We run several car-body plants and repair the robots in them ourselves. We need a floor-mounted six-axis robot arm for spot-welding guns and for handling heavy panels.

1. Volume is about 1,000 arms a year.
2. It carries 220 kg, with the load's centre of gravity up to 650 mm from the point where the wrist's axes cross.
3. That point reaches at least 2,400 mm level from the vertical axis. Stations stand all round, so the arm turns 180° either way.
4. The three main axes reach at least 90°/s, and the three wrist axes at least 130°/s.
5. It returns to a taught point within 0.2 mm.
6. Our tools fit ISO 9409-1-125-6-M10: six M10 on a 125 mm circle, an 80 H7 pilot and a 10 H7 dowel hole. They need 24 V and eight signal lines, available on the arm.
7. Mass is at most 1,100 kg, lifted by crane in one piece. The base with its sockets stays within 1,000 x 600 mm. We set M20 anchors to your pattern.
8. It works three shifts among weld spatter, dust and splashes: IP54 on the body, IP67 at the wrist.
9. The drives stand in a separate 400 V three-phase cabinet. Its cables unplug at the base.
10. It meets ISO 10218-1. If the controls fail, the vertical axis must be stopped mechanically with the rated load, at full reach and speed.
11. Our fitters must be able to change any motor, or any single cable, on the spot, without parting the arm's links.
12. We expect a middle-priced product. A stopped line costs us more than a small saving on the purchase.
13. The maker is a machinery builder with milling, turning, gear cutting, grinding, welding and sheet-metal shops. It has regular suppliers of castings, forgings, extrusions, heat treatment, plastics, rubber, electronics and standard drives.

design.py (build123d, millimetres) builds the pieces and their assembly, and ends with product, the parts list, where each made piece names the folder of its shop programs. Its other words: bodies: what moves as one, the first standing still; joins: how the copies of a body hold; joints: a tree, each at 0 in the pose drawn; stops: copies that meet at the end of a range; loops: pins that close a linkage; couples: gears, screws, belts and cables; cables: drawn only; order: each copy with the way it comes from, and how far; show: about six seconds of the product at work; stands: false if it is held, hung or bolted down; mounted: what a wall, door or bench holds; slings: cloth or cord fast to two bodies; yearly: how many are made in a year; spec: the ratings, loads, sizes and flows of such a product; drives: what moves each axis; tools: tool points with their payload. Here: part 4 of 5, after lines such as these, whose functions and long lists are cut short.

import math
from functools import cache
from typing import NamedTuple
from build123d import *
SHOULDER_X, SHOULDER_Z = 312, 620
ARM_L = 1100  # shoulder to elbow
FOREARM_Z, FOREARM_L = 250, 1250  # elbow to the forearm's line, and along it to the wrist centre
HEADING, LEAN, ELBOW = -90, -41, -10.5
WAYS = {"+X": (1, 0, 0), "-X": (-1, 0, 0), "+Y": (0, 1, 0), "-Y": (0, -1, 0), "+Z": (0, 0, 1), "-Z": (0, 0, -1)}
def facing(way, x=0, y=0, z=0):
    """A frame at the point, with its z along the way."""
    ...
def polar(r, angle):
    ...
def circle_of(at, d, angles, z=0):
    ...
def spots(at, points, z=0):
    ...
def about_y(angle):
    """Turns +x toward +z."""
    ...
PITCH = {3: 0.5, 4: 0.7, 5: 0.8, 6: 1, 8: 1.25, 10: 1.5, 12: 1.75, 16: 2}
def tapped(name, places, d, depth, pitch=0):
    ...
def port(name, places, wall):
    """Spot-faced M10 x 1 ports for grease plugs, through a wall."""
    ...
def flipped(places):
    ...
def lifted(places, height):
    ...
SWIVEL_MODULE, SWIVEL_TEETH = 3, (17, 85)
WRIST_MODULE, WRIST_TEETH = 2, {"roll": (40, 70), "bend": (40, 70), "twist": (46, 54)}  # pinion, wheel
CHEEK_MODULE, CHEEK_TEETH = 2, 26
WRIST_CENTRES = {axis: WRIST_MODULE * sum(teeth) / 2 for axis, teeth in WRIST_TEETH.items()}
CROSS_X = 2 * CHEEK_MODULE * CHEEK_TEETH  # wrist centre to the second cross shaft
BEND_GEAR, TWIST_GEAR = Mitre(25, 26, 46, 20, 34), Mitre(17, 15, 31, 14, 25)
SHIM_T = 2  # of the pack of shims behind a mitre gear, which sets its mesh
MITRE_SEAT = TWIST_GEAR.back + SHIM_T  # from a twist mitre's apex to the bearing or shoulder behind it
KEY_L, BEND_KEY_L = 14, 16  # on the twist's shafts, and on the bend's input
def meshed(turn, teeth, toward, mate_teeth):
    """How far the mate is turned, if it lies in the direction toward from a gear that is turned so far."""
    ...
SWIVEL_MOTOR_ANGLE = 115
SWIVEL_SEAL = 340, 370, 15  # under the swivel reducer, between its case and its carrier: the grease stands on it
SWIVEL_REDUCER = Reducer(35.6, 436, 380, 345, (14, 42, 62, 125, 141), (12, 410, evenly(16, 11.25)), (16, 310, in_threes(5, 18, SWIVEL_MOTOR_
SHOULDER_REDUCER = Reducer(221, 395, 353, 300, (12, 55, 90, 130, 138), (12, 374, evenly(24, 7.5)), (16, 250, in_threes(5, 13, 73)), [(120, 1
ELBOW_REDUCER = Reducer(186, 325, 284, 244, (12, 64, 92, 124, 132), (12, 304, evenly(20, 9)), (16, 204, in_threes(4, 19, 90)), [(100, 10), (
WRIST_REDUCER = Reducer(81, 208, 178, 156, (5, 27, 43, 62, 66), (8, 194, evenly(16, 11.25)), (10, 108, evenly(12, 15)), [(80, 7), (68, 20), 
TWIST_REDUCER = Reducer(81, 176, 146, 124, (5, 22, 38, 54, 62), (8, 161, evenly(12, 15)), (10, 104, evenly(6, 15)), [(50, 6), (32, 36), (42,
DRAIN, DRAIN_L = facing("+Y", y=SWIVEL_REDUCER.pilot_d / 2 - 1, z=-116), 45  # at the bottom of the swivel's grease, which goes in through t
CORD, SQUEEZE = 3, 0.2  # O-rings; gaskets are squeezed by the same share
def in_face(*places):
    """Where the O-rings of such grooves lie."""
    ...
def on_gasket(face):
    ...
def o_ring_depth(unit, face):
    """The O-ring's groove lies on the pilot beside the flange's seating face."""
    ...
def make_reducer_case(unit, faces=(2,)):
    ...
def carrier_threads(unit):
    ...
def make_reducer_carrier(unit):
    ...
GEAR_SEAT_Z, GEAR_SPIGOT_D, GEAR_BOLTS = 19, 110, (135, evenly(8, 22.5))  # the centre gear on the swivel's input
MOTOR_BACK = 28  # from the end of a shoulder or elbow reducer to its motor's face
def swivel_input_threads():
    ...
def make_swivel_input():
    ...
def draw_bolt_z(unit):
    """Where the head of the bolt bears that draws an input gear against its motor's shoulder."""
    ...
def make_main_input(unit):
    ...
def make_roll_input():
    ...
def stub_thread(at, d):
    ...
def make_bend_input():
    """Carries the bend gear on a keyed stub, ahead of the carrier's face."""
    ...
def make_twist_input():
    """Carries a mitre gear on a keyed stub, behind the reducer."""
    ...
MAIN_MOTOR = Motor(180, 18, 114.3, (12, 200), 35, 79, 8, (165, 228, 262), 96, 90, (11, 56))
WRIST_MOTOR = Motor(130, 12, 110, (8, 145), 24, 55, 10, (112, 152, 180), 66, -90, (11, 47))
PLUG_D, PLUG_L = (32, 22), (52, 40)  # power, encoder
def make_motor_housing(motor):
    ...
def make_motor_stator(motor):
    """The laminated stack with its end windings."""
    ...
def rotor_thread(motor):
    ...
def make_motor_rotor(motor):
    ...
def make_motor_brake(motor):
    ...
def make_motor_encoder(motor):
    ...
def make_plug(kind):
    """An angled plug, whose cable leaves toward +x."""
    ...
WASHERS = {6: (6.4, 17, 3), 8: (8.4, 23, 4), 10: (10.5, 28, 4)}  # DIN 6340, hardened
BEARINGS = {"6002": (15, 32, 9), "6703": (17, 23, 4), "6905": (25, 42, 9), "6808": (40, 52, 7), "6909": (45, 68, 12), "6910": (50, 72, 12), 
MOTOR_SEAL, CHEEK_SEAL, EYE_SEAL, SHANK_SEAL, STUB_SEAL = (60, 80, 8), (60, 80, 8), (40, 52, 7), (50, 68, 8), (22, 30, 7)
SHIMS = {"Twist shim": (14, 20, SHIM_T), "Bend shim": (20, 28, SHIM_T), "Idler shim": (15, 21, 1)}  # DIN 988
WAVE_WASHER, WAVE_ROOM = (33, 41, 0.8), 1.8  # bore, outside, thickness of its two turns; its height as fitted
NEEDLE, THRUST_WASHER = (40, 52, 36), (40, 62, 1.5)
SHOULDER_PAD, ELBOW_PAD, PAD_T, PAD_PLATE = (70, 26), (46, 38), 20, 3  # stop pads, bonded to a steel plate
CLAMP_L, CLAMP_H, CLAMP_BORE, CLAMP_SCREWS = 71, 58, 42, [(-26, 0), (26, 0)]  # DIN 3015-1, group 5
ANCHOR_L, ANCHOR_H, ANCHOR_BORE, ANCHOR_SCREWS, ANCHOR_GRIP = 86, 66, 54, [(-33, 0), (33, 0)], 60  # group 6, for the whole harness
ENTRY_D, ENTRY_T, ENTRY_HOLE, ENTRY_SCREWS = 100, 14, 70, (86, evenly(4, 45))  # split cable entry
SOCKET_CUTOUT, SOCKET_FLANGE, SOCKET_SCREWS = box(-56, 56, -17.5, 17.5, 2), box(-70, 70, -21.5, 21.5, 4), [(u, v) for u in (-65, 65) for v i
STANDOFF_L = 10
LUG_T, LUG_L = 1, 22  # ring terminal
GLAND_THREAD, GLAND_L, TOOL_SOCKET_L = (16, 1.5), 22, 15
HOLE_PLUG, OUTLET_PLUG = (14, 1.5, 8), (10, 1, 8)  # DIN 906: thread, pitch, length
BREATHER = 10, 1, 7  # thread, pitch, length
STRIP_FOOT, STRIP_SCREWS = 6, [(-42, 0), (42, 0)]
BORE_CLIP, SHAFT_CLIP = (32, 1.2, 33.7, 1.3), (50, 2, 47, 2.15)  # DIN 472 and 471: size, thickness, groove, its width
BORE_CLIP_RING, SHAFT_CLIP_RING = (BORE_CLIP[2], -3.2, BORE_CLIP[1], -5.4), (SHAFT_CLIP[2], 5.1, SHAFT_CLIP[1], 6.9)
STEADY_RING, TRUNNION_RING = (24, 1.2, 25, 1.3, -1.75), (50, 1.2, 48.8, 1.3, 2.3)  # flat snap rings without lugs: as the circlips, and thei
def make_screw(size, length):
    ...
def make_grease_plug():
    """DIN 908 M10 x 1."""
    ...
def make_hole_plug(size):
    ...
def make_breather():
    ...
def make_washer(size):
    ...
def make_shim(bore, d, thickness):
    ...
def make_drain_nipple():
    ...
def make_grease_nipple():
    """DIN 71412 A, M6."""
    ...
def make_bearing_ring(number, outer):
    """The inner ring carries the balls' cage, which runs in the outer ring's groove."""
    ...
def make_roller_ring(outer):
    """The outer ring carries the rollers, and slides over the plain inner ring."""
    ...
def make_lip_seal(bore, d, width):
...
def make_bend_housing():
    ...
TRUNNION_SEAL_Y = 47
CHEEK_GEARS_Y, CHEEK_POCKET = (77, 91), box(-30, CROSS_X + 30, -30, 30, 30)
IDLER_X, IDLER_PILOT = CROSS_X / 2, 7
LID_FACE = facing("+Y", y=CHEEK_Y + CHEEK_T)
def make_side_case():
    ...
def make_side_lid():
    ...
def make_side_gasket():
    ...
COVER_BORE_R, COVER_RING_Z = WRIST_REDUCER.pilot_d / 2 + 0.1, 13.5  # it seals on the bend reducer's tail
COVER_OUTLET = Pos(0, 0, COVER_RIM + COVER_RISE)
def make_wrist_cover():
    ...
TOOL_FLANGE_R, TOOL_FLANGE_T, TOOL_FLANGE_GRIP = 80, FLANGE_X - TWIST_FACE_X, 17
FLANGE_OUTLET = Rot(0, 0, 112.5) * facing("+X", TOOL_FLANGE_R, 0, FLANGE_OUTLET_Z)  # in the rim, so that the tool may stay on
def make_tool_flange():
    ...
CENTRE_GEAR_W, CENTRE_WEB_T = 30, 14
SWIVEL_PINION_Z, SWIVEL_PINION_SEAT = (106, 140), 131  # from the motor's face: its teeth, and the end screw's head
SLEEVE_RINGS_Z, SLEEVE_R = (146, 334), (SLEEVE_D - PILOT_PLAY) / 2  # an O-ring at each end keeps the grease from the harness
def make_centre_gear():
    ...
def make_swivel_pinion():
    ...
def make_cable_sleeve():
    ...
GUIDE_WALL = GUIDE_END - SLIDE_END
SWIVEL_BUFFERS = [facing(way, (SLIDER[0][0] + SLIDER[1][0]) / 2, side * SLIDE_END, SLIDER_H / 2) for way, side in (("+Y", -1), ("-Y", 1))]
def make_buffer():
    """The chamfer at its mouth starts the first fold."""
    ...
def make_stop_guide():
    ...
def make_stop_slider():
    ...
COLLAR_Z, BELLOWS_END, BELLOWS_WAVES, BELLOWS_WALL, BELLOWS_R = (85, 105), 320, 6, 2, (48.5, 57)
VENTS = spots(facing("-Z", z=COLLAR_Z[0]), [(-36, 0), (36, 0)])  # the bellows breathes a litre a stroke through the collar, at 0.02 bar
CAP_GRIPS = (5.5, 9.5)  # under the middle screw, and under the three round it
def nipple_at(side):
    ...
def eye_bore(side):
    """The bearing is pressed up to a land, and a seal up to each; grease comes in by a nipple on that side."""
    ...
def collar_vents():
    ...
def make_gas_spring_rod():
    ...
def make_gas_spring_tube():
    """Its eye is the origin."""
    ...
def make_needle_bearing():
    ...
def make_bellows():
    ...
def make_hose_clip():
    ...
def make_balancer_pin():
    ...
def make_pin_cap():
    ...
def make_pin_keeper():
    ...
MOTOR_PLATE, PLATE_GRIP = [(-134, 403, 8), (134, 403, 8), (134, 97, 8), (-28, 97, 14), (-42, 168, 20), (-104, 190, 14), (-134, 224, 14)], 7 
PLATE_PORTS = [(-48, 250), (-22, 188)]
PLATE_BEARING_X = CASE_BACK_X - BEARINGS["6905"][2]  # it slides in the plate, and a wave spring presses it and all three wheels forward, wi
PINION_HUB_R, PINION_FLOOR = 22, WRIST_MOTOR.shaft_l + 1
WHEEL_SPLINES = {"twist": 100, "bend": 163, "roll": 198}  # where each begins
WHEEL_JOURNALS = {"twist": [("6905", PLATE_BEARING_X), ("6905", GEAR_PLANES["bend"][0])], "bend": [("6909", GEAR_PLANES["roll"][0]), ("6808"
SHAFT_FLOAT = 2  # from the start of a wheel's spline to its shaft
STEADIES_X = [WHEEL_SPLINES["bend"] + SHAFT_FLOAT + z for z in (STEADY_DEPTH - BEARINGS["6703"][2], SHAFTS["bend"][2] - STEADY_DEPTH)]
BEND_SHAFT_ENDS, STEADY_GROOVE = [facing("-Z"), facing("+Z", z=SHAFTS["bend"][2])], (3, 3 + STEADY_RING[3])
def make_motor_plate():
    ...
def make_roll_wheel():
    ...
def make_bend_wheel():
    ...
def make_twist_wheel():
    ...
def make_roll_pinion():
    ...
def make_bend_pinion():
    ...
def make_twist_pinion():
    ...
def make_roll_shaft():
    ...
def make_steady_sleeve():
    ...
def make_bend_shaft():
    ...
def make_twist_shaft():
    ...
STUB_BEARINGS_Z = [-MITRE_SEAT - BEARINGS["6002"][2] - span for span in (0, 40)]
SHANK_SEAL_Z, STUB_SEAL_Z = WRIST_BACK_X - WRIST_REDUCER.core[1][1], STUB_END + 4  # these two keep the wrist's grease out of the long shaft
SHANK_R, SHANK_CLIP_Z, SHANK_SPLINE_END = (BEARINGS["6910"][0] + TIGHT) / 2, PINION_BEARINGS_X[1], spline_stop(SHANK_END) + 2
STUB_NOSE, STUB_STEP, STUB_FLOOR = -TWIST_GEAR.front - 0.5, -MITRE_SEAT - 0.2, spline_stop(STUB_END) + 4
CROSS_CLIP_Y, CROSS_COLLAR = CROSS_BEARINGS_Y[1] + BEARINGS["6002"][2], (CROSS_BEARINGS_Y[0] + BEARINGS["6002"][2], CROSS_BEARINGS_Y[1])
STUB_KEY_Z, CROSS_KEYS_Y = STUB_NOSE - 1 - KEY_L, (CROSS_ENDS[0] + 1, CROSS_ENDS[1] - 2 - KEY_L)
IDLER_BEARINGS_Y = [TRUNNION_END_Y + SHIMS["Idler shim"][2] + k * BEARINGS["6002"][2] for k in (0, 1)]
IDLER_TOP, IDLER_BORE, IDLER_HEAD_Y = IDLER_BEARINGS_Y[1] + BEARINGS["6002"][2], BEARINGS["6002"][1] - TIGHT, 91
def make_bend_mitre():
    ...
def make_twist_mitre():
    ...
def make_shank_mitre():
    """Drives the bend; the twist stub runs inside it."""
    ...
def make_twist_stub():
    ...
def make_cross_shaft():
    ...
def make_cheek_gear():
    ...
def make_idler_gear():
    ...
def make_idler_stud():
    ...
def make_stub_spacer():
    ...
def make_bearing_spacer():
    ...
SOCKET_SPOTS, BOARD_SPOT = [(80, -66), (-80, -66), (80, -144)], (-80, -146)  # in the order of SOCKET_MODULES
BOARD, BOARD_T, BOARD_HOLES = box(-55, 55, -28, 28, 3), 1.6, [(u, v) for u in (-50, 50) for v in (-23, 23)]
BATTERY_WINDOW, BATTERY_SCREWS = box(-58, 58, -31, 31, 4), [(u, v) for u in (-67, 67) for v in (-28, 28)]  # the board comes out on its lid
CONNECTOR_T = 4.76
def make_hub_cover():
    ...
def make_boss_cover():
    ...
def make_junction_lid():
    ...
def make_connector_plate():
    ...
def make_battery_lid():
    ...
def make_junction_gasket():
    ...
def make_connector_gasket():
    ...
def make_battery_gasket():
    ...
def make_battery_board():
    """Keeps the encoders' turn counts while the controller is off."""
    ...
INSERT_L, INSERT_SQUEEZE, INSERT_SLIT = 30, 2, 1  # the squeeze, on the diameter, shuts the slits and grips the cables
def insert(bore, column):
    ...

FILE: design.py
@cache
def make_harness_insert():
    return insert(ANCHOR_BORE, 0)


@cache
def make_trunk_insert():
    return insert(CLAMP_BORE, 1)


# ---------------------------------------------------------------- the frames of the links, and of what they carry
ROOT = Rot(0, 0, HEADING)
ARM = ROOT * Pos(SHOULDER_X, 0, SHOULDER_Z) * Rot(0, LEAN, 0)
ELB = ARM * Pos(0, 0, ARM_L) * about_y(ELBOW)
LINE = ELB * FOREARM_LINE
WRIST = ELB * Pos(FOREARM_L, 0, FOREARM_Z)
ALONG, ACROSS, HALF_TURN = WRIST * facing("+X"), WRIST * facing("+Y"), Rot(0, 0, 180)
SECOND = ACROSS * Pos(CROSS_X, 0)  # the second cross shaft

SWIVEL_AT, SHOULDER_AT, ELBOW_AT = ROOT * Pos(0, 0, SWIVEL_FACE_Z), ROOT * facing("-Y", SHOULDER_X, SHOULDER_FACE_Y, SHOULDER_Z), ELB * facing("-Y", y=ELBOW_FACE_Y)
ROLL_AT, BEND_AT, TWIST_AT = LINE * Pos(0, 0, ROLL_FACE_X), ACROSS * Pos(0, 0, BEND_FACE_Y), ALONG * Pos(0, 0, TWIST_FACE_X)
CARRIERS = [(SWIVEL_REDUCER, SWIVEL_AT), (SHOULDER_REDUCER, ARM * HUB_FACE), (ELBOW_REDUCER, ARM * BOSS_FACE), (WRIST_REDUCER, ROLL_AT), (WRIST_REDUCER, BEND_AT), (TWIST_REDUCER, TWIST_AT)]
CENTRE_GEAR_AT, GUIDE_AT, DRAIN_AT = SWIVEL_AT * Pos(0, 0, GEAR_SEAT_Z), ROOT * Pos(0, 0, GUIDE_Z), SWIVEL_AT * DRAIN

SWIVEL_MOTOR_AT = ROOT * facing("-Z", *SWIVEL_MOTOR_XY, SWIVEL_MOTOR_Z)
MAIN_MOTORS = [SWIVEL_MOTOR_AT * Rot(0, 0, 90), ROOT * facing("-Y", SHOULDER_X, SHOULDER_MOTOR_Y, SHOULDER_Z) * HALF_TURN, ELB * facing("-Y", y=ELBOW_MOTOR_Y) * Rot(0, 0, -90)]

MAIN_ROTORS = [SWIVEL_MOTOR_AT * Rot(0, 0, -meshed(0, SWIVEL_TEETH[1], SWIVEL_MOTOR_ANGLE, SWIVEL_TEETH[0])), *(at * Pos(0, 0, -unit.depths[4] - MOTOR_BACK) for at, unit in ((SHOULDER_AT, SHOULDER_REDUCER), (ELBOW_AT, ELBOW_REDUCER)))]
WRIST_MOTORS = [LINE * Pos(*polar(WRIST_CENTRES[axis], angle), WRIST_MOTOR_X) * Rot(0, 0, turn) for (axis, angle), turn in zip(WRIST_MOTOR_ANGLES.items(), (-90, 0, 180))]
WRIST_ROTORS = [LINE * Pos(*polar(WRIST_CENTRES[axis], angle), WRIST_MOTOR_X) * Rot(0, 0, meshed(0, WRIST_TEETH[axis][1], angle, WRIST_TEETH[axis][0])) for axis, angle in WRIST_MOTOR_ANGLES.items()]
PLUGS = [[at * motor.sockets()[kind] for motor, places in ((MAIN_MOTOR, MAIN_MOTORS), (WRIST_MOTOR, WRIST_MOTORS)) for at in places] for kind in (0, 1)]

FOOT, CRANK = ((ROOT * Pos(FOOT_PIN[0], BALANCER_Y, FOOT_PIN[1])).position, (ARM * Pos(CRANK_PIN[0], BALANCER_Y, CRANK_PIN[1])).position)
BALANCER_L = (CRANK - FOOT).length
ROD_AT = ROOT * Pos(FOOT_PIN[0], BALANCER_Y, FOOT_PIN[1]) * Rot(0, math.degrees(math.acos((CRANK - FOOT).Z / BALANCER_L)), 0)
TUBE_AT = ROD_AT * Pos(0, 0, BALANCER_L)
EYE_SEALS = [at * facing(side) * Pos(0, 0, NEEDLE[2] / 2 + land) for at in (ROD_AT, TUBE_AT) for side, land in (("+Y", 2), ("-Y", 0))]  # their lips point outward, and let old grease out
THRUST_WASHERS = [at * facing(side) * Pos(0, 0, (EYE_W + EYE_PLAY) / 2) for at in (ROD_AT, TUBE_AT) for side in ("+Y", "-Y")]
NIPPLES = [ROD_AT * nipple_at("-"), TUBE_AT * nipple_at("+")]
BELLOWS_CLIPS = lifted([ROD_AT], sum(COLLAR_Z) / 2) + lifted([ROD_AT], BELLOWS_END - 9)

PLATE_AT, JUNCTION_LID_AT, SIDE_LID_AT = on_gasket(ROOT * REAR), on_gasket(ELB * JUNCTION_FACE), on_gasket(WRIST * LID_FACE)
SOCKETS = spots(PLATE_AT, SOCKET_SPOTS, CONNECTOR_T)
BATTERY_FACE = PLATE_AT * Pos(*BOARD_SPOT, CONNECTOR_T)
BOARD_AT = on_gasket(BATTERY_FACE) * Pos(0, 0, -STANDOFF_L) * Rot(180, 0, 0)
ANCHORS, CLAMP_AT = [ROOT * ANCHOR_AT, ROOT * TURRET_CLAMP], ELB * ELBOW_CLAMP
TWIST_MITRES = [ALONG, ACROSS * Rot(180, 0, 0), SECOND * Rot(180, 0, 0), ALONG * Pos(0, 0, CROSS_X) * Rot(0, 180, 0)]  # on the stub, both cross shafts and the reducer's input
IDLER_AT = ACROSS * Pos(IDLER_X, 0)
SMALL_WASHERS = [*lifted(TWIST_MITRES, -TWIST_GEAR.front), *lifted([ACROSS, SECOND], CHEEK_GEARS_Y[1])]
KEY_PLACES = [ALONG * Pos(0, 0, STUB_KEY_Z), *(at * Pos(0, 0, y) for at in (ACROSS, SECOND) for y in CROSS_KEYS_Y), TWIST_MITRES[3] * Pos(0, 0, STUB_KEY_Z)]
BEND_KEY_AT = ACROSS * HALF_TURN * Pos(0, 0, 2 - BEND_GEAR.back)
SHIM_PLACES = {"Twist shim": [*lifted(TWIST_MITRES, -MITRE_SEAT), *lifted([ACROSS, SECOND], CROSS_CLIP_Y)], "Bend shim": lifted([ACROSS], -BEND_GEAR.back - SHIM_T), "Idler shim": lifted([IDLER_AT], TRUNNION_END_Y)}
BEND_WASHER, PINION_WASHERS = ACROSS * Pos(0, 0, -BEND_GEAR.front), lifted(WRIST_ROTORS, PINION_FLOOR)
BEARING_PLACES = {
    "6002": [*(ALONG * Pos(0, 0, z) for z in STUB_BEARINGS_Z), *(at * Pos(0, 0, y) for at in (ACROSS, SECOND) for y in CROSS_BEARINGS_Y), *(IDLER_AT * Pos(0, 0, y) for y in IDLER_BEARINGS_Y)],
    "6703": [LINE * Pos(0, 0, x) for x in STEADIES_X], "6910": [ALONG * Pos(0, 0, x) for x in PINION_BEARINGS_X],
    **{number: [LINE * Pos(0, 0, x) for each, x in journals if each == number] for journals in WHEEL_JOURNALS.values() for number, _ in journals}}
GREASE_PLUGS = [*(ROOT * at for at in DECK_PORTS + SHOULDER_PORTS), *(ARM * at for at in ARM_PORTS), *(ELB * at for at in [*ELBOW_PORTS, *case_spots(PLATE_PORTS, WRIST_MOTOR_X + 1)]), WRIST * WRIST_PORT, WRIST * HEAD_PORT,
                DRAIN_AT * Pos(0, 0, DRAIN_L)]
COVER_AT = WRIST * facing("-Y", y=COVER_Y)
OUTLETS = [COVER_AT * COVER_OUTLET, TWIST_AT * FLANGE_OUTLET]
STEADY_ENDS = [LINE * Pos(0, 0, WHEEL_SPLINES["bend"] + SHAFT_FLOAT) * at for at in lifted(BEND_SHAFT_ENDS, -STEADY_GROOVE[1])]
BUFFERS, SHOULDER_PADS, ELBOW_PADS = [GUIDE_AT * at for at in SWIVEL_BUFFERS], [ROOT * at for at in SHOULDER_BUFFERS], [ARM * at for at in ELBOW_BUFFERS]
BUFFER_WASHERS = flipped(lifted(BUFFERS, -GUIDE_WALL))
O_RINGS = {  # bore as fitted, frames
    "Swivel O-ring": (375, [SWIVEL_AT * Pos(0, 0, -o_ring_depth(SWIVEL_REDUCER, 2))]), "Sleeve O-ring": (85, [ROOT * Pos(0, 0, z) for z in SLEEVE_RINGS_Z]),
    "Shoulder O-ring": (348, [SHOULDER_AT * Pos(0, 0, -o_ring_depth(SHOULDER_REDUCER, 2))]), "Elbow O-ring": (279, [ELBOW_AT * Pos(0, 0, -o_ring_depth(ELBOW_REDUCER, 2))]),
    "Wrist O-ring": (173, [at * Pos(0, 0, -o_ring_depth(WRIST_REDUCER, face)) for at, face in ((ROLL_AT, 2), (BEND_AT, 1))]), "Twist O-ring": (141, [TWIST_AT * Pos(0, 0, -o_ring_depth(TWIST_REDUCER, 2))]),
    "Swivel face O-ring": (SWIVEL_REDUCER.face_ring, in_face(SWIVEL_AT)), "Shoulder face O-ring": (SHOULDER_REDUCER.face_ring, in_face(SHOULDER_AT)), "Elbow face O-ring": (ELBOW_REDUCER.face_ring, in_face(ELBOW_AT)),
    "Wrist face O-ring": (WRIST_REDUCER.face_ring, in_face(ROLL_AT, BEND_AT)), "Twist face O-ring": (TWIST_REDUCER.face_ring, in_face(TWIST_AT)),
    "Forearm O-ring": (FOREARM_RING, in_face(LINE * Pos(0, 0, FOREARM_X))), "Side case O-ring": (CHEEK_RING, in_face(WRIST * facing("-Y", CROSS_X, CHEEK_Y))), "Cover O-ring": (177, [ACROSS * Pos(0, 0, COVER_Y - COVER_RING_Z)]),
    "Main motor O-ring": (round(MAIN_MOTOR.o_ring()), in_face(*MAIN_MOTORS)), "Wrist motor O-ring": (WRIST_MOTOR.o_ring(), in_face(*WRIST_MOTORS))}
FREE_BORES = {"Swivel O-ring": 365, "Sleeve O-ring": 83, "Shoulder O-ring": 340, "Elbow O-ring": 272, "Wrist O-ring": 168, "Twist O-ring": 138}  # 2 to 3 % of stretch keeps these in their grooves as they go in


def motor_bolts(motor, places):
    return flipped([hole for at in places for hole in motor.holes(at, -motor.flange_t)])


SCREWS = {  # ISO 4762, class 12.9, tightened by torque and set with thread locker: size, length, and the frames of the faces that their heads bear on
    "Swivel case bolt": (12, 40, SWIVEL_REDUCER.case_holes(SWIVEL_AT, 1)),
    "Swivel carrier bolt": (16, 140, SWIVEL_REDUCER.through_bolts(SWIVEL_AT)),
    "Centre gear bolt": (8, 25, circle_of(CENTRE_GEAR_AT, *GEAR_BOLTS, CENTRE_WEB_T)),
    "Swivel pinion screw": (8, 65, lifted(MAIN_ROTORS[:1], SWIVEL_PINION_SEAT)),
    "Stop screw": (16, 55, spots(GUIDE_AT, GUIDE_SCREWS, GUIDE_GRIP)),
    "Buffer screw": (8, 20, lifted(BUFFER_WASHERS, WASHERS[8][2])),
    "Pad screw": (5, 12, pad_holes(SHOULDER_PADS, SHOULDER_PAD, PAD_PLATE) + pad_holes(ELBOW_PADS, ELBOW_PAD, PAD_PLATE)),
    "Draw bolt": (8, 70, [SHOULDER_AT * Pos(0, 0, draw_bolt_z(SHOULDER_REDUCER)), ELBOW_AT * Pos(0, 0, draw_bolt_z(ELBOW_REDUCER))]),
    "Shoulder case bolt": (12, 55, SHOULDER_REDUCER.case_holes(SHOULDER_AT, 1)),
    "Shoulder carrier bolt": (16, 45, SHOULDER_REDUCER.carrier_holes(ARM * HUB_FACE, HUB_GRIP)),
    "Elbow case bolt": (12, 45, ELBOW_REDUCER.case_holes(ELBOW_AT, 1)),
    "Elbow carrier bolt": (16, 40, ELBOW_REDUCER.carrier_holes(ARM * BOSS_FACE, BOSS_GRIP)),
    "Arm cover screw": (4, 8, [at for floor, holes in zip(FLOORS, FLOOR_SCREWS) for at in circle_of(ARM * floor, *holes, FLOOR_COVER_T)]),
    "Main motor bolt": (12, 30, motor_bolts(MAIN_MOTOR, MAIN_MOTORS)),
    "Keeper screw": (8, 20, spots(ROOT * KEEPER_AT, KEEPER_SCREWS, KEEPER_T)),
    "Pin screw": (10, 25, [ROOT * KEEPER_AT * Pos(0, 0, KEEPER_T), ARM * CAP_AT * Pos(0, 0, CAP_GRIPS[0])]),
    "Cap screw": (6, 20, circle_of(ARM * CAP_AT, *CAP_SCREWS, CAP_GRIPS[1])),
    "Forearm bolt": (12, 60, [ELB * at for at in forearm_bolts()]),
    "Motor plate screw": (10, 25, [ELB * at for at in case_spots(CASE_SCREWS, CASE_BACK_X - PLATE_GRIP)]),
    "Wrist motor bolt": (8, 25, motor_bolts(WRIST_MOTOR, WRIST_MOTORS)),
    "Pinion screw": (10, 20, lifted(PINION_WASHERS, WASHERS[10][2])),
    "Junction lid screw": (5, 10, spots(JUNCTION_LID_AT, JUNCTION_SCREWS, LID_T)),
    "Strip screw": (4, 12, spots(ELB * STRIP_AT, STRIP_SCREWS, STRIP_FOOT)),
    "Roll case bolt": (8, 35, WRIST_REDUCER.case_holes(ROLL_AT, 1)),
    "Roll carrier bolt": (10, 60, WRIST_REDUCER.through_bolts(ROLL_AT)),
    "Bend case bolt": (8, 35, flipped(BEND_REDUCER.case_holes(BEND_AT, 2))),
    "Bend carrier bolt": (10, 60, flipped(circle_of(BEND_AT, WRIST_REDUCER.carrier_bolts[1], BEND_BOLTS, -WRIST_REDUCER.through))),
    "Bend mitre screw": (8, 16, lifted([BEND_WASHER], WASHERS[8][2])),
    "Gear screw": (6, 12, lifted(SMALL_WASHERS, WASHERS[6][2])),
    "Idler screw": (6, 35, lifted([IDLER_AT], IDLER_HEAD_Y)),
    "Cover screw": (5, 40, [WRIST * at for at in cover_screws()]),
    "Side case screw": (8, 55, spots(WRIST * CHEEK_FACE, CHEEK_SCREWS, CHEEK_GRIP)),
    "Side lid screw": (4, 10, spots(SIDE_LID_AT, LID_SCREWS, LID_T)),
    "Twist case bolt": (8, 30, TWIST_REDUCER.case_holes(TWIST_AT, 1)),
    "Flange bolt": (10, 35, TWIST_REDUCER.carrier_holes(TWIST_AT, TOOL_FLANGE_GRIP)),
    "Entry screw": (5, 20, [ARM * at for at in entry_screws(ENTRY_T)]),
    "Clamp screw": (6, 70, spots(CLAMP_AT, CLAMP_SCREWS, CLAMP_H)),
    "Harness screw": (6, 70, [place for at in ANCHORS for place in spots(at, ANCHOR_SCREWS, ANCHOR_GRIP)]),
    "Connector plate screw": (6, 16, spots(PLATE_AT, PLATE_SCREWS, CONNECTOR_T)),
    "Battery lid screw": (4, 8, spots(on_gasket(BATTERY_FACE), BATTERY_SCREWS, LID_T)),
    "Socket screw": (4, 8, [place for at in SOCKETS for place in spots(at, SOCKET_SCREWS, 4)]),
    "Board screw": (3, 6, spots(BOARD_AT, BOARD_HOLES, BOARD_T)),
    "Bond screw": (6, 10, lifted([ROOT * BOND_SCREW], LUG_T)),
    "Earth screw": (8, 16, lifted([ROOT * EARTH_SCREW], WASHERS[8][2]))}
PAINTED_SCREWS = ["Arm cover screw", "Keeper screw", "Pin screw", "Cap screw", "Roll case bolt", "Cover screw", "Connector plate screw"]


def screws(name):
    size, length, places = SCREWS[name]
    return [at * make_screw(size, length) for at in places]


def o_rings(name):
    bore, places = O_RINGS[name]
    return [at * make_o_ring(bore) for at in places]


def bearing_rings(number, outer):
    return [at * make_bearing_ring(number, outer) for at in BEARING_PLACES[number]]


def shims(name):
    return [at * make_shim(*SHIMS[name]) for at in SHIM_PLACES[name]]


def dowels(carriers):
    return [unit.dowel_at(at) * Pos(0, 0, -unit.dowel[1] / 2) * make_dowel(*unit.dowel[:2]) for unit, at in carriers]


# ---------------------------------------------------------------- the harness's way
LINKS = {"base": ROOT, "turret": ROOT, "lower arm": ARM, "upper arm": ELB}
GRIPS = [("base", ANCHOR_AT * facing("-Y", z=ANCHOR_H / 2)), ("turret", TURRET_CLAMP * facing("-Y", z=ANCHOR_H / 2)),  # the middle of each insert, looking along the harness
         ("lower arm", ENTRIES[0] * facing("-Z", z=ENTRY_T - INSERT_L / 2)), ("lower arm", ENTRIES[1] * Pos(0, 0, ENTRY_T - INSERT_L / 2)), ("upper arm", ELBOW_CLAMP * facing("-Y", z=CLAMP_H / 2))]


def on(body, *points):
    """Points of a cable's way in a link's frame: x, y, z, and the way it runs there."""
    return [(body, (LINKS[body] * Pos(x, y, z)).position, (LINKS[body] * Plane((0, 0, 0), z_dir=WAYS.get(heading, heading)).location).z_axis.direction) for x, y, z, heading in points]


def gripped(k):
    body, at = GRIPS[k]
    return [(body, end.position, end.z_axis.direction) for end in (LINKS[body] * at * Pos(0, 0, side * INSERT_L / 2) for side in (-1, 1))]


def sections(points):
    """A frame at each point of the bundle's way, in which each cable keeps its place."""
    side, before, frames = (ROOT * facing("+Y")).z_axis.direction, points[0][2], []
    for body, at, heading in points:
        if before.cross(heading).length > 1e-6:
            side = side.rotate(Axis((0, 0, 0), before.cross(heading)), before.get_angle(heading))
        frames.append((body, Plane(at, x_dir=side, z_dir=heading).location))
        before = heading
    return frames


# The swivel twists the 830 mm between the two anchors by 220 degrees a metre; the cables are made for 360.
RISER = gripped(0) + on("base", (-75, 0, BOX_FLOOR + ANCHOR_H / 2, "+X")) + on("turret", (0, 0, 130, "+Z"), (0, 0, 350, "+Z")) + gripped(1)
TRUNK = (on("lower arm", (-178, 48, 290, (-0.2, 0.1, 1)), (-215, 95, 505, (0.15, 0.25, 0.95)), (-105, 122, 575, (0.9, 0, -0.4)), (10, 100, 430, (0.35, -0.3, -0.88)), (30, 15, 350, "-Y")) + gripped(2)  # slack for the shoulder
         + on("lower arm", (30, -70, 350, "-Y"), (30, -140, 418, (0, -0.2, 1)), (30, -190, 530, "+Z")) + gripped(3)
         + on("lower arm", (30, -70, 590, "+Y"), (-20, 45, 632, (-0.65, 0.65, 0.4)), (-185, 160, 700, (-0.9, 0.35, 0.3)), (-250, 125, 850, (0.25, -0.55, 0.8)))  # slack for the elbow
         + on("upper arm", (-127, -29, -70, "+Z")) + gripped(4))
SECTIONS = sections(RISER + TRUNK)
INSERTS = [min((at for _, at in SECTIONS), key=lambda at: (at.position - gripped(k)[0][1]).length) * Pos(0, 0, INSERT_L / 2) for k in range(len(GRIPS))]


if __name__ == "__main__":
    wrist_case, wrist_carrier = make_reducer_case(WRIST_REDUCER, (1, 2)), make_reducer_carrier(WRIST_REDUCER)
    assembly = Compound(children=[
        ROOT * make_base(),  # Base-1
        ROOT * REAR * make_connector_gasket(),  # Connector gasket-1
        PLATE_AT * make_connector_plate(),  # Connector plate-1
        *screws("Connector plate screw"),  # Connector plate screw
        SOCKETS[0] * make_socket("Power"),  # Power socket-1
        SOCKETS[1] * make_socket("Signal"),  # Signal socket-1
        SOCKETS[2] * make_socket("Wrist"),  # Wrist socket-1
        *screws("Socket screw"),  # Socket screw
        BATTERY_FACE * make_battery_gasket(),  # Battery gasket-1
        on_gasket(BATTERY_FACE) * make_battery_lid(),  # Battery lid-1
        *screws("Battery lid screw"),  # Battery lid screw
        *[at * make_standoff() for at in spots(BOARD_AT, BOARD_HOLES, -STANDOFF_L)],  # Standoff
        BOARD_AT * make_battery_board(),  # Battery board-1
        *screws("Board screw"),  # Board screw
        ROOT * EARTH_SCREW * make_washer(8),  # Washer M8-1
        *screws("Earth screw"),  # Earth screw
        ROOT * BOND_SCREW * make_earth_lug(),  # Earth lug-1
        *screws("Bond screw"),  # Bond screw
        GUIDE_AT * make_stop_guide(),  # Stop guide-1
        GUIDE_AT * make_stop_slider(),  # Stop slider-1
        *[at * make_buffer() for at in BUFFERS],  # Buffer
        BUFFER_WASHERS[0] * make_washer(8),  # Washer M8-3
        BUFFER_WASHERS[1] * make_washer(8),  # Washer M8-4
        *screws("Buffer screw"),  # Buffer screw
        *[at * make_dowel(*GUIDE_DOWEL) for at in spots(GUIDE_AT, GUIDE_DOWELS, -GUIDE_DOWEL[1] / 2)],  # Stop dowel
        *screws("Stop screw"),  # Stop screw

        SWIVEL_AT * make_reducer_case(SWIVEL_REDUCER),  # Swivel reducer case-1
        SWIVEL_AT * make_reducer_carrier(SWIVEL_REDUCER),  # Swivel reducer carrier-1
        SWIVEL_AT * make_swivel_input(),  # Swivel reducer input-1
        SWIVEL_AT * Pos(0, 0, -SWIVEL_REDUCER.depths[3] - SWIVEL_SEAL[2]) * make_lip_seal(*SWIVEL_SEAL),  # Swivel seal-1
        *o_rings("Swivel O-ring"),  # Swivel O-ring
        *o_rings("Swivel face O-ring"),  # Swivel face O-ring
        *screws("Swivel case bolt"),  # Swivel case bolt
        *screws("Swivel carrier bolt"),  # Swivel carrier bolt
        CENTRE_GEAR_AT * make_centre_gear(),  # Centre gear-1
        *screws("Centre gear bolt"),  # Centre gear bolt
        MAIN_ROTORS[0] * make_swivel_pinion(),  # Swivel pinion-1
        *screws("Swivel pinion screw"),  # Swivel pinion screw
        ROOT * make_turret(),  # Turret-1
        ROOT * make_cable_sleeve(),  # Cable sleeve-1
        *o_rings("Sleeve O-ring"),  # Sleeve O-ring
        DRAIN_AT * make_drain_nipple(),  # Drain nipple-1
        *dowels(CARRIERS[:3]),  # Carrier dowel

        *[at * make_motor_housing(MAIN_MOTOR) for at in MAIN_MOTORS],  # Main motor housing
        *[at * make_motor_stator(MAIN_MOTOR) for at in MAIN_MOTORS],  # Main motor stator
        *[at * make_motor_rotor(MAIN_MOTOR) for at in MAIN_ROTORS],  # Main motor rotor
        *[at * make_motor_brake(MAIN_MOTOR) for at in MAIN_MOTORS],  # Main motor brake
        *[at * make_motor_encoder(MAIN_MOTOR) for at in MAIN_MOTORS],  # Main motor encoder
        *o_rings("Main motor O-ring"),  # Main motor O-ring
        *[at * make_lip_seal(*MOTOR_SEAL) for at in lifted(MAIN_MOTORS, MOTOR_SEAL_Z - MOTOR_SEAL[2])],  # Motor shaft seal
        *screws("Main motor bolt"),  # Main motor bolt
        *screws("Draw bolt"),  # Draw bolt

        SHOULDER_AT * make_reducer_case(SHOULDER_REDUCER),  # Shoulder reducer case-1
        ARM * HUB_FACE * make_reducer_carrier(SHOULDER_REDUCER),  # Shoulder reducer carrier-1
        SHOULDER_AT * make_main_input(SHOULDER_REDUCER),  # Shoulder reducer input-1
        *o_rings("Shoulder O-ring"),  # Shoulder O-ring
        *o_rings("Shoulder face O-ring"),  # Shoulder face O-ring
        *screws("Shoulder case bolt"),  # Shoulder case bolt
        *screws("Shoulder carrier bolt"),  # Shoulder carrier bolt
        ARM * make_lower_arm(),  # Lower arm-1
        ARM * FLOORS[0] * make_hub_cover(),  # Hub cover-1
        ARM * FLOORS[1] * make_boss_cover(),  # Boss cover-1
        *screws("Arm cover screw"),  # Arm cover screw
        *[at * make_stop_pad(SHOULDER_PAD) for at in SHOULDER_PADS],  # Shoulder pad
        *[at * make_stop_pad(ELBOW_PAD) for at in ELBOW_PADS],  # Elbow pad
        *screws("Pad screw"),  # Pad screw

        ROD_AT * make_gas_spring_rod(),  # Gas spring rod-1
        TUBE_AT * make_gas_spring_tube(),  # Gas spring tube-1
        ROD_AT * make_bellows(),  # Bellows-1
        *[at * make_hose_clip() for at in BELLOWS_CLIPS],  # Bellows clip
        *[ROD_AT * at * make_breather() for at in VENTS],  # Breather
        *[at * facing("+Y") * make_needle_bearing() for at in (ROD_AT, TUBE_AT)],  # Needle bearing
        *[at * make_lip_seal(*EYE_SEAL) for at in EYE_SEALS],  # Eye seal
        *[at * make_grease_nipple() for at in NIPPLES],  # Grease nipple
        *[at * make_shim(*THRUST_WASHER) for at in THRUST_WASHERS],  # Thrust washer
        *[at * make_balancer_pin() for at in (ROOT * KEEPER_AT, ARM * CAP_AT)],  # Balancer pin
        ROOT * KEEPER_AT * make_pin_keeper(),  # Pin keeper-1
        ARM * CAP_AT * make_pin_cap(),  # Pin cap-1
        *screws("Keeper screw"),  # Keeper screw
        *screws("Cap screw"),  # Cap screw
        *screws("Pin screw"),  # Pin screw

        ELBOW_AT * make_reducer_case(ELBOW_REDUCER),  # Elbow reducer case-1
        ARM * BOSS_FACE * make_reducer_carrier(ELBOW_REDUCER),  # Elbow reducer carrier-1
        ELBOW_AT * make_main_input(ELBOW_REDUCER),  # Elbow reducer input-1
        *o_rings("Elbow O-ring"),  # Elbow O-ring
        *o_rings("Elbow face O-ring"),  # Elbow face O-ring
        *screws("Elbow case bolt"),  # Elbow case bolt
        *screws("Elbow carrier bolt"),  # Elbow carrier bolt
        ELB * make_elbow_housing(),  # Elbow housing-1
        ELB * JUNCTION_FACE * make_junction_gasket(),  # Junction gasket-1
        JUNCTION_LID_AT * make_junction_lid(),  # Junction lid-1
        *screws("Junction lid screw"),  # Junction lid screw
        ELB * GLAND_AT * make_gland(),  # Cable gland-1
        ELB * TOOL_SOCKET_AT * make_tool_socket(),  # Tool socket-1
        ELB * STRIP_AT * make_terminal_strip(),  # Terminal strip-1
        *screws("Strip screw"),  # Strip screw
        ELB * make_motor_plate(),  # Motor plate-1
        *[ELB * at * make_dowel(8, 20) for at in case_spots(CASE_DOWELS, CASE_BACK_X + 12)],  # Plate dowel
        *screws("Motor plate screw"),  # Motor plate screw

        *[at * make_motor_housing(WRIST_MOTOR) for at in WRIST_MOTORS],  # Wrist motor housing
        *[at * make_motor_stator(WRIST_MOTOR) for at in WRIST_MOTORS],  # Wrist motor stator
        *[at * make_motor_rotor(WRIST_MOTOR) for at in WRIST_ROTORS],  # Wrist motor rotor
        *[at * make_motor_brake(WRIST_MOTOR) for at in WRIST_MOTORS],  # Wrist motor brake
        *[at * make_motor_encoder(WRIST_MOTOR) for at in WRIST_MOTORS],  # Wrist motor encoder
        *o_rings("Wrist motor O-ring"),  # Wrist motor O-ring
        *screws("Wrist motor bolt"),  # Wrist motor bolt
        WRIST_ROTORS[0] * make_roll_pinion(),  # Roll pinion-1
        WRIST_ROTORS[1] * make_bend_pinion(),  # Bend pinion-1
        WRIST_ROTORS[2] * make_twist_pinion(),  # Twist pinion-1
        *[at * make_washer(10) for at in PINION_WASHERS],  # Washer M10
        *screws("Pinion screw"),  # Pinion screw
        LINE * make_roll_wheel(),  # Roll wheel-1
        LINE * make_bend_wheel(),  # Bend wheel-1

        LINE * make_twist_wheel(),  # Twist wheel-1
        *bearing_rings("6913", True),  # Bearing 6913 outer
        *bearing_rings("6913", False),  # Bearing 6913 inner
        *bearing_rings("6912", True),  # Bearing 6912 outer
        *bearing_rings("6912", False),  # Bearing 6912 inner
        *bearing_rings("6909", True),  # Bearing 6909 outer
        *bearing_rings("6909", False),  # Bearing 6909 inner
        *bearing_rings("6808", True),  # Bearing 6808 outer
        *bearing_rings("6808", False),  # Bearing 6808 inner
        *bearing_rings("6905", True),  # Bearing 6905 outer
        *bearing_rings("6905", False),  # Bearing 6905 inner
        LINE * Pos(0, 0, PLATE_BEARING_X - WAVE_ROOM) * make_wave_washer(),  # Wave washer-1

        LINE * make_forearm(),  # Forearm-1
        LINE * FOREARM_DOWEL * Pos(0, 0, -10) * make_dowel(8, 20),  # Forearm dowel-1
        *o_rings("Forearm O-ring"),  # Forearm O-ring
        *screws("Forearm bolt"),  # Forearm bolt
        LINE * Pos(0, 0, WHEEL_SPLINES["roll"] + SHAFT_FLOAT) * make_roll_shaft(),  # Roll shaft-1
        LINE * Pos(0, 0, WHEEL_SPLINES["bend"] + SHAFT_FLOAT) * make_bend_shaft(),  # Bend shaft-1
        LINE * Pos(0, 0, WHEEL_SPLINES["twist"] + SHAFT_FLOAT) * make_twist_shaft(),  # Twist shaft-1
        *bearing_rings("6703", True),  # Bearing 6703 outer
        *bearing_rings("6703", False),  # Bearing 6703 inner
        *[at * make_steady_sleeve() for at in STEADY_ENDS],  # Steady sleeve
        *[at * make_snap_ring(STEADY_RING) for at in STEADY_ENDS],  # Steady snap ring
        ROLL_AT * wrist_case,  # Roll reducer case-1
        ROLL_AT * wrist_carrier,  # Roll reducer carrier-1
        ROLL_AT * make_roll_input(),  # Roll reducer input-1
        *o_rings("Wrist O-ring"),  # Wrist O-ring
        *o_rings("Wrist face O-ring"),  # Wrist face O-ring
        *screws("Roll case bolt"),  # Roll case bolt
        *screws("Roll carrier bolt"),  # Roll carrier bolt
        *dowels(CARRIERS[3:]),  # Wrist dowel
        ALONG * Pos(0, 0, SHANK_SEAL_Z) * make_lip_seal(*SHANK_SEAL),  # Shank seal-1

        WRIST * make_wrist_body(),  # Wrist body-1
        ALONG * make_shank_mitre(),  # Shank mitre-1
        *bearing_rings("6910", True),  # Bearing 6910 outer
        *bearing_rings("6910", False),  # Bearing 6910 inner
        ALONG * make_bearing_spacer(),  # Bearing spacer-1
        ALONG * Pos(0, 0, SHANK_CLIP_Z - SHAFT_CLIP[1]) * make_circlip(*SHAFT_CLIP_RING),  # Shaft circlip-1
        ALONG * make_twist_stub(),  # Twist stub-1
        ALONG * make_stub_spacer(),  # Stub spacer-1
        ALONG * Pos(0, 0, STUB_SEAL_Z) * make_lip_seal(*STUB_SEAL),  # Stub seal-1
        *shims("Twist shim"),  # Twist shim
        *[at * make_twist_mitre() for at in TWIST_MITRES],  # Twist mitre
        *[at * make_cross_shaft() for at in (ACROSS, SECOND)],  # Cross shaft
        *[at * make_key(TWIST_GEAR.bore, KEY_L) for at in KEY_PLACES],  # Key
        *bearing_rings("6002", True),  # Bearing 6002 outer
        *bearing_rings("6002", False),  # Bearing 6002 inner
        *[at * make_circlip(*BORE_CLIP_RING) for at in (ALONG * Pos(0, 0, -MITRE_SEAT), *lifted([ACROSS, SECOND], CROSS_CLIP_Y))],  # Bore circlip
        *[at * make_washer(6) for at in SMALL_WASHERS],  # Washer M6
        *screws("Gear screw"),  # Gear screw

        BEND_AT * wrist_case,  # Bend reducer case-1
        BEND_AT * wrist_carrier,  # Bend reducer carrier-1
        BEND_AT * HALF_TURN * make_bend_input(),  # Bend reducer input-1
        ACROSS * HALF_TURN * make_bend_mitre(),  # Bend mitre-1
        *shims("Bend shim"),  # Bend shim
        BEND_KEY_AT * make_key(BEND_GEAR.bore, BEND_KEY_L),  # Bend key-1
        BEND_WASHER * make_washer(8),  # Washer M8-2
        *screws("Bend mitre screw"),  # Bend mitre screw
        *screws("Bend case bolt"),  # Bend case bolt
        *screws("Bend carrier bolt"),  # Bend carrier bolt
        WRIST * make_bend_housing(),  # Bend housing-1
        COVER_AT * make_wrist_cover(),  # Wrist cover-1
        *o_rings("Cover O-ring"),  # Cover O-ring
        *screws("Cover screw"),  # Cover screw
        WRIST * make_side_case(),  # Side case-1
        *o_rings("Side case O-ring"),  # Side case O-ring
        ACROSS * Pos(*CHEEK_DOWEL, CHEEK_Y - 9) * make_dowel(6, 16),  # Side case dowel-1
        ACROSS * Pos(0, 0, TRUNNION_SEAL_Y) * make_lip_seal(*CHEEK_SEAL),  # Trunnion seal-1
        ACROSS * Pos(0, 0, TRUNNION_BEARING_Y) * make_roller_ring(True),  # Roller bearing outer-1
        ACROSS * Pos(0, 0, TRUNNION_BEARING_Y) * make_roller_ring(False),  # Roller bearing inner-1
        WRIST * TRUNNION_RING_AT * make_snap_ring(TRUNNION_RING),  # Trunnion snap ring-1
        *screws("Side case screw"),  # Side case screw
        *[at * make_cheek_gear() for at in (ACROSS, SECOND)],  # Cheek gear
        IDLER_AT * Rot(0, 0, meshed(0, CHEEK_TEETH, 0, CHEEK_TEETH)) * make_idler_gear(),  # Idler gear-1
        IDLER_AT * make_idler_stud(),  # Idler stud-1
        *shims("Idler shim"),  # Idler shim
        *screws("Idler screw"),  # Idler screw
        WRIST * LID_FACE * make_side_gasket(),  # Side gasket-1
        SIDE_LID_AT * make_side_lid(),  # Side lid-1
        *screws("Side lid screw"),  # Side lid screw

        TWIST_AT * make_reducer_case(TWIST_REDUCER),  # Twist reducer case-1
        TWIST_AT * make_reducer_carrier(TWIST_REDUCER),  # Twist reducer carrier-1
        TWIST_AT * HALF_TURN * make_twist_input(),  # Twist reducer input-1
        *o_rings("Twist O-ring"),  # Twist O-ring
        *o_rings("Twist face O-ring"),  # Twist face O-ring
        *screws("Twist case bolt"),  # Twist case bolt
        TWIST_AT * make_tool_flange(),  # Tool flange-1
        *screws("Flange bolt"),  # Flange bolt

        *[at * make_grease_plug() for at in GREASE_PLUGS],  # Grease plug
        *[at * make_hole_plug(OUTLET_PLUG) for at in OUTLETS],  # Outlet plug
        CLAMP_AT * make_cable_clamp(),  # Cable clamp-1
        *screws("Clamp screw"),  # Clamp screw
        *[ARM * at * make_cable_entry() for at in ENTRIES],  # Cable entry
        *screws("Entry screw"),  # Entry screw
        *[at * make_harness_anchor() for at in ANCHORS],  # Harness anchor
        *[at * make_harness_insert() for at in INSERTS[:2]],  # Harness insert
        *[at * make_trunk_insert() for at in INSERTS[2:]],  # Trunk insert
        *screws("Harness screw"),  # Harness screw
        *[ROOT * at * make_hole_plug(HOLE_PLUG) for at in KEY_HOLES],  # Hole plug
        *[at * make_plug(0) for at in PLUGS[0]],  # Power plug
        *[at * make_plug(1) for at in PLUGS[1]],  # Encoder plug
    ])


# ---------------------------------------------------------------- the product
WHITE, DARK = "white paint", "dark grey paint"
GEAR_STEEL, ALLOY, IRON, PLATE, SHEET = "case-hardening steel 16MnCr5", "alloy steel 42CrMo4", "ductile iron", "aluminium 6061-T6", "mild steel S235"
MADE = {
    (IRON, WHITE): ["Base", "Turret", "Lower arm", "Elbow housing", "Wrist body", "Bend housing"], ("aluminium A356", WHITE): ["Forearm"],
    (PLATE, WHITE): ["Motor plate", "Wrist cover", "Pin cap"], (PLATE, DARK): ["Side case"], (PLATE, "aluminium"): ["Cable sleeve", "Steady sleeve"],
    (SHEET, WHITE): ["Connector plate", "Battery lid", "Pin keeper", "Hub cover", "Boss cover"], (SHEET, DARK): ["Junction lid", "Side lid"], (SHEET, "blackened steel"): ["Buffer"], ("steel C45", "steel"): ["Bearing spacer", "Stub spacer", "Idler stud"],
    (GEAR_STEEL, "steel"): ["Shank mitre", "Bend mitre", "Twist mitre", "Balancer pin"], (ALLOY, "blackened steel"): ["Tool flange", "Stop guide", "Stop slider"],
    (ALLOY, "steel"): ["Centre gear", "Swivel pinion", "Roll pinion", "Bend pinion", "Twist pinion", "Roll wheel", "Bend wheel", "Twist wheel", "Cheek gear", "Idler gear", "Roll shaft", "Bend shaft", "Twist shaft", "Twist stub", "Cross shaft"],
    ("rubber NBR", "black rubber"): ["Bellows", "Side gasket", "Junction gasket", "Connector gasket", "Battery gasket", "Harness insert", "Trunk insert"], ("FR4", "green plastic"): ["Battery board"]}
REDUCERS = {"Swivel": (SWIVEL_REDUCER, 3100, (22, 58, 5)), "Shoulder": (SHOULDER_REDUCER, 7000, (21, 46, 2)), "Elbow": (ELBOW_REDUCER, 4900, (14, 29, 2)),
            "Roll": (WRIST_REDUCER, 1450, (3.7, 6.3, 0.4)), "Bend": (WRIST_REDUCER, 1450, (3.7, 6.3, 0.9)), "Twist": (TWIST_REDUCER, 770, (2.6, 4.2, 0.4))}  # N m for 6,000 h of running; kg of case, carrier and input
MOTORS = {"Main": (MAIN_MOTOR, "5.9 kW 37.5 Nm at 25 A, to 4000 rpm, with a 24 V brake of 50 Nm", (5, 10, 7, 4.5, 0.5)),
          "Wrist": (WRIST_MOTOR, "3 kW 14.3 Nm at 10 A, to 4000 rpm, with a 24 V brake of 16 Nm", (2, 3.8, 2.3, 1.7, 0.3))}  # kg, in the order of MOTOR_PARTS
MOTOR_PARTS = ("housing", "stator", "rotor", "brake", "encoder")
PAYLOAD_X = 650  # from the wrist centre: the rated load there makes the wrist's rated torque
GAS_SPRING = "nitrogen gas spring, 30 kN open and 39 kN shut, stroke 170, with eyes, a filling valve and a vented collar for a bellows"


def point(at, x=0, y=0, z=0):
    return list((at * Pos(x, y, z)).position)


def way(at, length=1):
    return list(at.z_axis.direction * length)


def threads(holes):
    return [{"male": False, "d": holes.d, "pitch": holes.pitch, "from": point(at), "to": point(at, z=-holes.depth)} for at in holes.places]


def stud(d, pitch, length):
    return {"male": True, "d": d, "pitch": pitch, "from": [0, 0, 0], "to": [0, 0, -length]}


def bought(name, material="steel", finish=None, kg=None, **more):
    return {"bought": name, "material": material, "finish": finish or material, **({"grams": round(1000 * kg)} if kg else {}), **more}


def piece_list():
    pieces = {name: {"folder": name.lower().replace(" ", "_"), "material": material, "finish": finish} for (material, finish), names in MADE.items() for name in names}
    pieces |= {name: {"bought": f"ISO4762 M{size}x{length}", "finish": WHITE if name in PAINTED_SCREWS else "blackened steel"} for name, (size, length, _) in SCREWS.items()}
    pieces |= {name: {"bought": f"ORING {bore}x{CORD}"} for name, (bore, _) in O_RINGS.items()}
    pieces |= {name: bought(f"O-ring {bore} x {CORD}, nbr, stretched to {O_RINGS[name][0]} in its groove", "rubber", "black rubber") for name, bore in FREE_BORES.items()}
    pieces |= {f"Washer M{size}": bought(f"hardened washer DIN 6340 M{size}, {bore} x {d} x {thickness}") for size, (bore, d, thickness) in WASHERS.items()}
    pieces |= {name: bought(f"shim rings DIN 988 {bore} x {d}, chosen to suit, {thickness} thick") for name, (bore, d, thickness) in SHIMS.items()}
    for number, (bore, d, width) in BEARINGS.items():
        suffix = "-2RS" * (number not in ("6002", "6910")) + " C3" * any(number in dict(journals) for journals in WHEEL_JOURNALS.values())
        pieces |= {f"Bearing {number} {side}": bought(f"deep groove ball bearing {number}{suffix}, {bore} x {d} x {width}") for side in ("outer", "inner")}
    input_threads = {"Swivel": swivel_input_threads(), "Bend": stub_thread(Pos(0, 0, -BEND_FACE_Y - BEND_GEAR.front - 0.5), BEND_GEAR.bore),
                     "Twist": stub_thread(facing("-Z", z=CROSS_X - STUB_NOSE - TWIST_FACE_X), TWIST_GEAR.bore)}
    for axis, (unit, torque, kg) in REDUCERS.items():
        seals = {"Roll": "lip seals at both ends, greased for life,", "Swivel": "lip seal at its face, seat for a second at its tail,"}.get(axis, "lip seal")
        name = f"cycloidal reducer {unit.flange_d}, {unit.ratio}:1, {torque} Nm rated and {2.5 * torque:.0f} peak, with main bearings, {seals} and {axis.lower()} input gear"
        pieces[f"{axis} reducer case"] = bought(name, "steel", WHITE if unit is WRIST_REDUCER else "blackened steel", kg[0])
        pieces[f"{axis} reducer carrier"] = bought(name, "steel", WHITE if axis == "Roll" else "blackened steel", kg[1], **({} if unit.through else {"threads": threads(carrier_threads(unit))}))
        pieces[f"{axis} reducer input"] = bought(name, kg=kg[2], **({"threads": threads(input_threads[axis])} if axis in input_threads else {}))
    pieces["Swivel reducer case"]["threads"] = threads(port("drain", [DRAIN], 20)[1])
    for size, (motor, rating, kgs) in MOTORS.items():
        name = f"AC servo motor {motor.square} square, 400 V {rating}, shaft seal, absolute encoder and a PTC thermal protector in its winding"
        pieces |= {f"{size} motor {part}": bought(name, "steel", {"stator": "copper", "rotor": "steel"}.get(part, "#262628 paint"), kg) for part, kg in zip(MOTOR_PARTS, kgs)}
        pieces[f"{size} motor rotor"]["threads"] = threads(rotor_thread(motor))
        for part, socket, d in zip(("brake", "encoder"), motor.sockets(), PLUG_D):
            pieces[f"{size} motor {part}"]["threads"] = threads(tapped("coupling ring", [socket], d - 8, 10.5, 1))
    return pieces | {
        "Gas spring rod": bought(GAS_SPRING, finish=DARK, kg=7, threads=threads(eye_bore("-")[2]) + threads(collar_vents())), "Gas spring tube": bought(GAS_SPRING, finish=DARK, kg=12, threads=threads(eye_bore("+")[2])),
        "Needle bearing": bought("needle roller bearing RNA 69/32 with a grease hole, 40 x 52 x 36", kg=0.16), "Bellows clip": bought("worm-drive hose clip DIN 3017, 90 to 110 x 9", finish="blackened steel", flexible=True),
        "Thrust washer": bought("thrust washer 40 x 62 x 1.5, bronze with a sliding layer", "phosphor bronze"), "Grease nipple": bought("cone-head grease nipple DIN 71412 A, with M6 thread", threads=[stud(6, 1, 5.5)]),
        **{f"Roller bearing {side}": bought("cylindrical roller bearing NU 1010 C3, 50 x 80 x 16") for side in ("outer", "inner")},
        **{name: bought("rotary shaft seal {} x {} x {}, type A, ".format(*size) + rubber, "rubber", "black rubber")
           for name, size, rubber in (("Swivel seal", SWIVEL_SEAL, "nbr"), ("Motor shaft seal", MOTOR_SEAL, "fkm"), ("Trunnion seal", CHEEK_SEAL, "nbr"), ("Eye seal", EYE_SEAL, "nbr"), ("Shank seal", SHANK_SEAL, "fkm"), ("Stub seal", STUB_SEAL, "fkm"))},
        "Wave washer": bought("nested wave spring washer 33 x 41, two turns of 0.4, for a 42 mm bearing, 2.9 free, 250 N at 1.8", "spring steel", "blackened steel", flexible=True),
        "Shaft circlip": bought("shaft circlip DIN 471 50 x 2, groove 47 x 2.15", "spring steel", "blackened steel", flexible=True),
        "Bore circlip": bought("bore circlip DIN 472 32 x 1.2, groove 33.7 x 1.3", "spring steel", "blackened steel", flexible=True),
        **{name: bought("flat {} snap ring {} x {}, groove {} x {}".format(kind, *size), "spring steel", "blackened steel", flexible=True)
           for name, kind, size in (("Steady snap ring", "bore", STEADY_RING), ("Trunnion snap ring", "shaft", TRUNNION_RING))},
        "Key": bought(f"round-ended parallel key 5 x 5, {KEY_L} long"), "Bend key": bought(f"round-ended parallel key 6 x 6, {BEND_KEY_L} long"), "Plate dowel": {"bought": "ISO2338 8x20"}, "Side case dowel": {"bought": "ISO2338 6x16"},
        "Carrier dowel": {"bought": "ISO2338 10x20"}, "Forearm dowel": {"bought": "ISO2338 8x20"}, "Wrist dowel": {"bought": "ISO2338 6x16"},
        "Drain nipple": bought("extension nipple M10 x 1, male and female, 45 long, with thread sealant", threads=[stud(10, 1, 8), *threads(tapped("plug", [Pos(0, 0, DRAIN_L)], 10, 10, 1))]),
        "Grease plug": bought("screw plug DIN908 M10x1 with a captive nbr seal", finish=WHITE, threads=[stud(10, 1, 8)]),
        "Hole plug": bought("taper screw plug DIN 906 M14 x 1.5, coated with thread sealant", finish=WHITE, threads=[stud(*HOLE_PLUG)]),
        "Outlet plug": bought("taper screw plug DIN 906 M10 x 1, coated with thread sealant", finish=WHITE, threads=[stud(*OUTLET_PLUG)]),
        "Breather": bought("breather of sintered bronze, with M10 x 1 thread", "brass", "blackened steel", threads=[stud(*BREATHER)]), "Stop dowel": bought("hardened dowel ISO 8734, {} x {}".format(*GUIDE_DOWEL)),
        **{name: bought(f"polyurethane stop pad {length} x {width} x {PAD_T}, bonded to a steel plate with two holes", "rubber", "black rubber", 0.08) for name, (length, width) in (("Shoulder pad", SHOULDER_PAD), ("Elbow pad", ELBOW_PAD))},
        "Tool socket": bought("panel socket M12, A-coded, 12 poles, 30 V 1.5 A, with M16 x 1.5 thread", "brass", "steel", threads=[stud(*GLAND_THREAD, TOOL_SOCKET_L)]),
        "Cable gland": bought("cable gland M16 x 1.5 for 5 to 10 mm", "PA6", "black plastic", threads=[stud(*GLAND_THREAD, 8)]), "Terminal strip": bought("terminal strip, 12 poles, 250 V 10 A", "PA6", "grey plastic"),
        "Cable clamp": bought(f"block clamp DIN 3015 for {CLAMP_BORE} mm", "PP", "black plastic"), "Harness anchor": bought(f"block clamp DIN 3015 for {ANCHOR_BORE} mm", "PP", "black plastic"),
        "Cable entry": bought(f"split cable entry, 100 round for a 70 hole, that clamps {CLAMP_BORE} mm", "PA6", "black plastic"), "Earth lug": bought("ring terminal M6 for 6 mm2, with toothed ring", "copper", "steel"),
        "Standoff": bought("hexagon standoff M3 x 10, male and female", "brass", threads=[stud(3, PITCH[3], 3), {"male": False, "d": 3, "pitch": PITCH[3], "from": [0, 0, STANDOFF_L], "to": [0, 0, STANDOFF_L - 8]}]),
        "Power socket": bought("modular rectangular socket 24B with flange gasket, 690 V: 9 motor contacts of 70 A, 12 contacts of 16 A for the brakes, and earth", "aluminium", "grey paint", 0.45),
        "Signal socket": bought("modular rectangular socket 24B with flange gasket, 50 V: 72 signal contacts of 10 A", "aluminium", "grey paint", 0.4),
        "Wrist socket": bought("modular rectangular socket 24B with flange gasket, 690 V: 9 motor contacts of 40 A, 12 contacts of 10 A for the brakes, 12 for the tool, and earth", "aluminium", "grey paint", 0.42),
        "Power plug": bought("keyed angled motor plug with screw coupling, 630 V 70 A and a brake pair", "aluminium", "#262628 paint", 0.14, threads=[stud(PLUG_D[0] - 8, 1, 10)]),
        "Encoder plug": bought("keyed angled encoder plug with screw coupling, 10 poles", "aluminium", "#262628 paint", 0.06, threads=[stud(PLUG_D[1] - 8, 1, 10)])}


def copies(*names):
    """Copies by name. A name without a number stands for all copies of a screw, or for the only copy; ("Name", 2, 5) for a run of them."""
    listed = []
    for name in names:
        if isinstance(name, tuple):
            listed += [f"{name[0]}-{k}" for k in range(name[1], name[2] + 1)]
        else:
            listed += [name] if name[-1].isdigit() and "-" in name[-3:] else [f"{name}-{k + 1}" for k in range(len(SCREWS[name][2]) if name in SCREWS else 1)]
    return listed


def motor_case(size, k):
    return [f"{size} motor {part}-{k}" for part in MOTOR_PARTS if part != "rotor"]


def motor_fittings(size, k):
    """A motor's fixed parts, with O-ring, bolts and plugs."""
    plug = k + 3 * (size == "Wrist")
    return [*motor_case(size, k), f"{size} motor O-ring-{k}", (f"{size} motor bolt", 4 * k - 3, 4 * k), f"Power plug-{plug}", f"Encoder plug-{plug}"]


def pinion_set(k):
    return [f"Wrist motor rotor-{k}", f"{list(WRIST_MOTOR_ANGLES)[k - 1].title()} pinion", f"Washer M10-{k}", f"Pinion screw-{k}"]
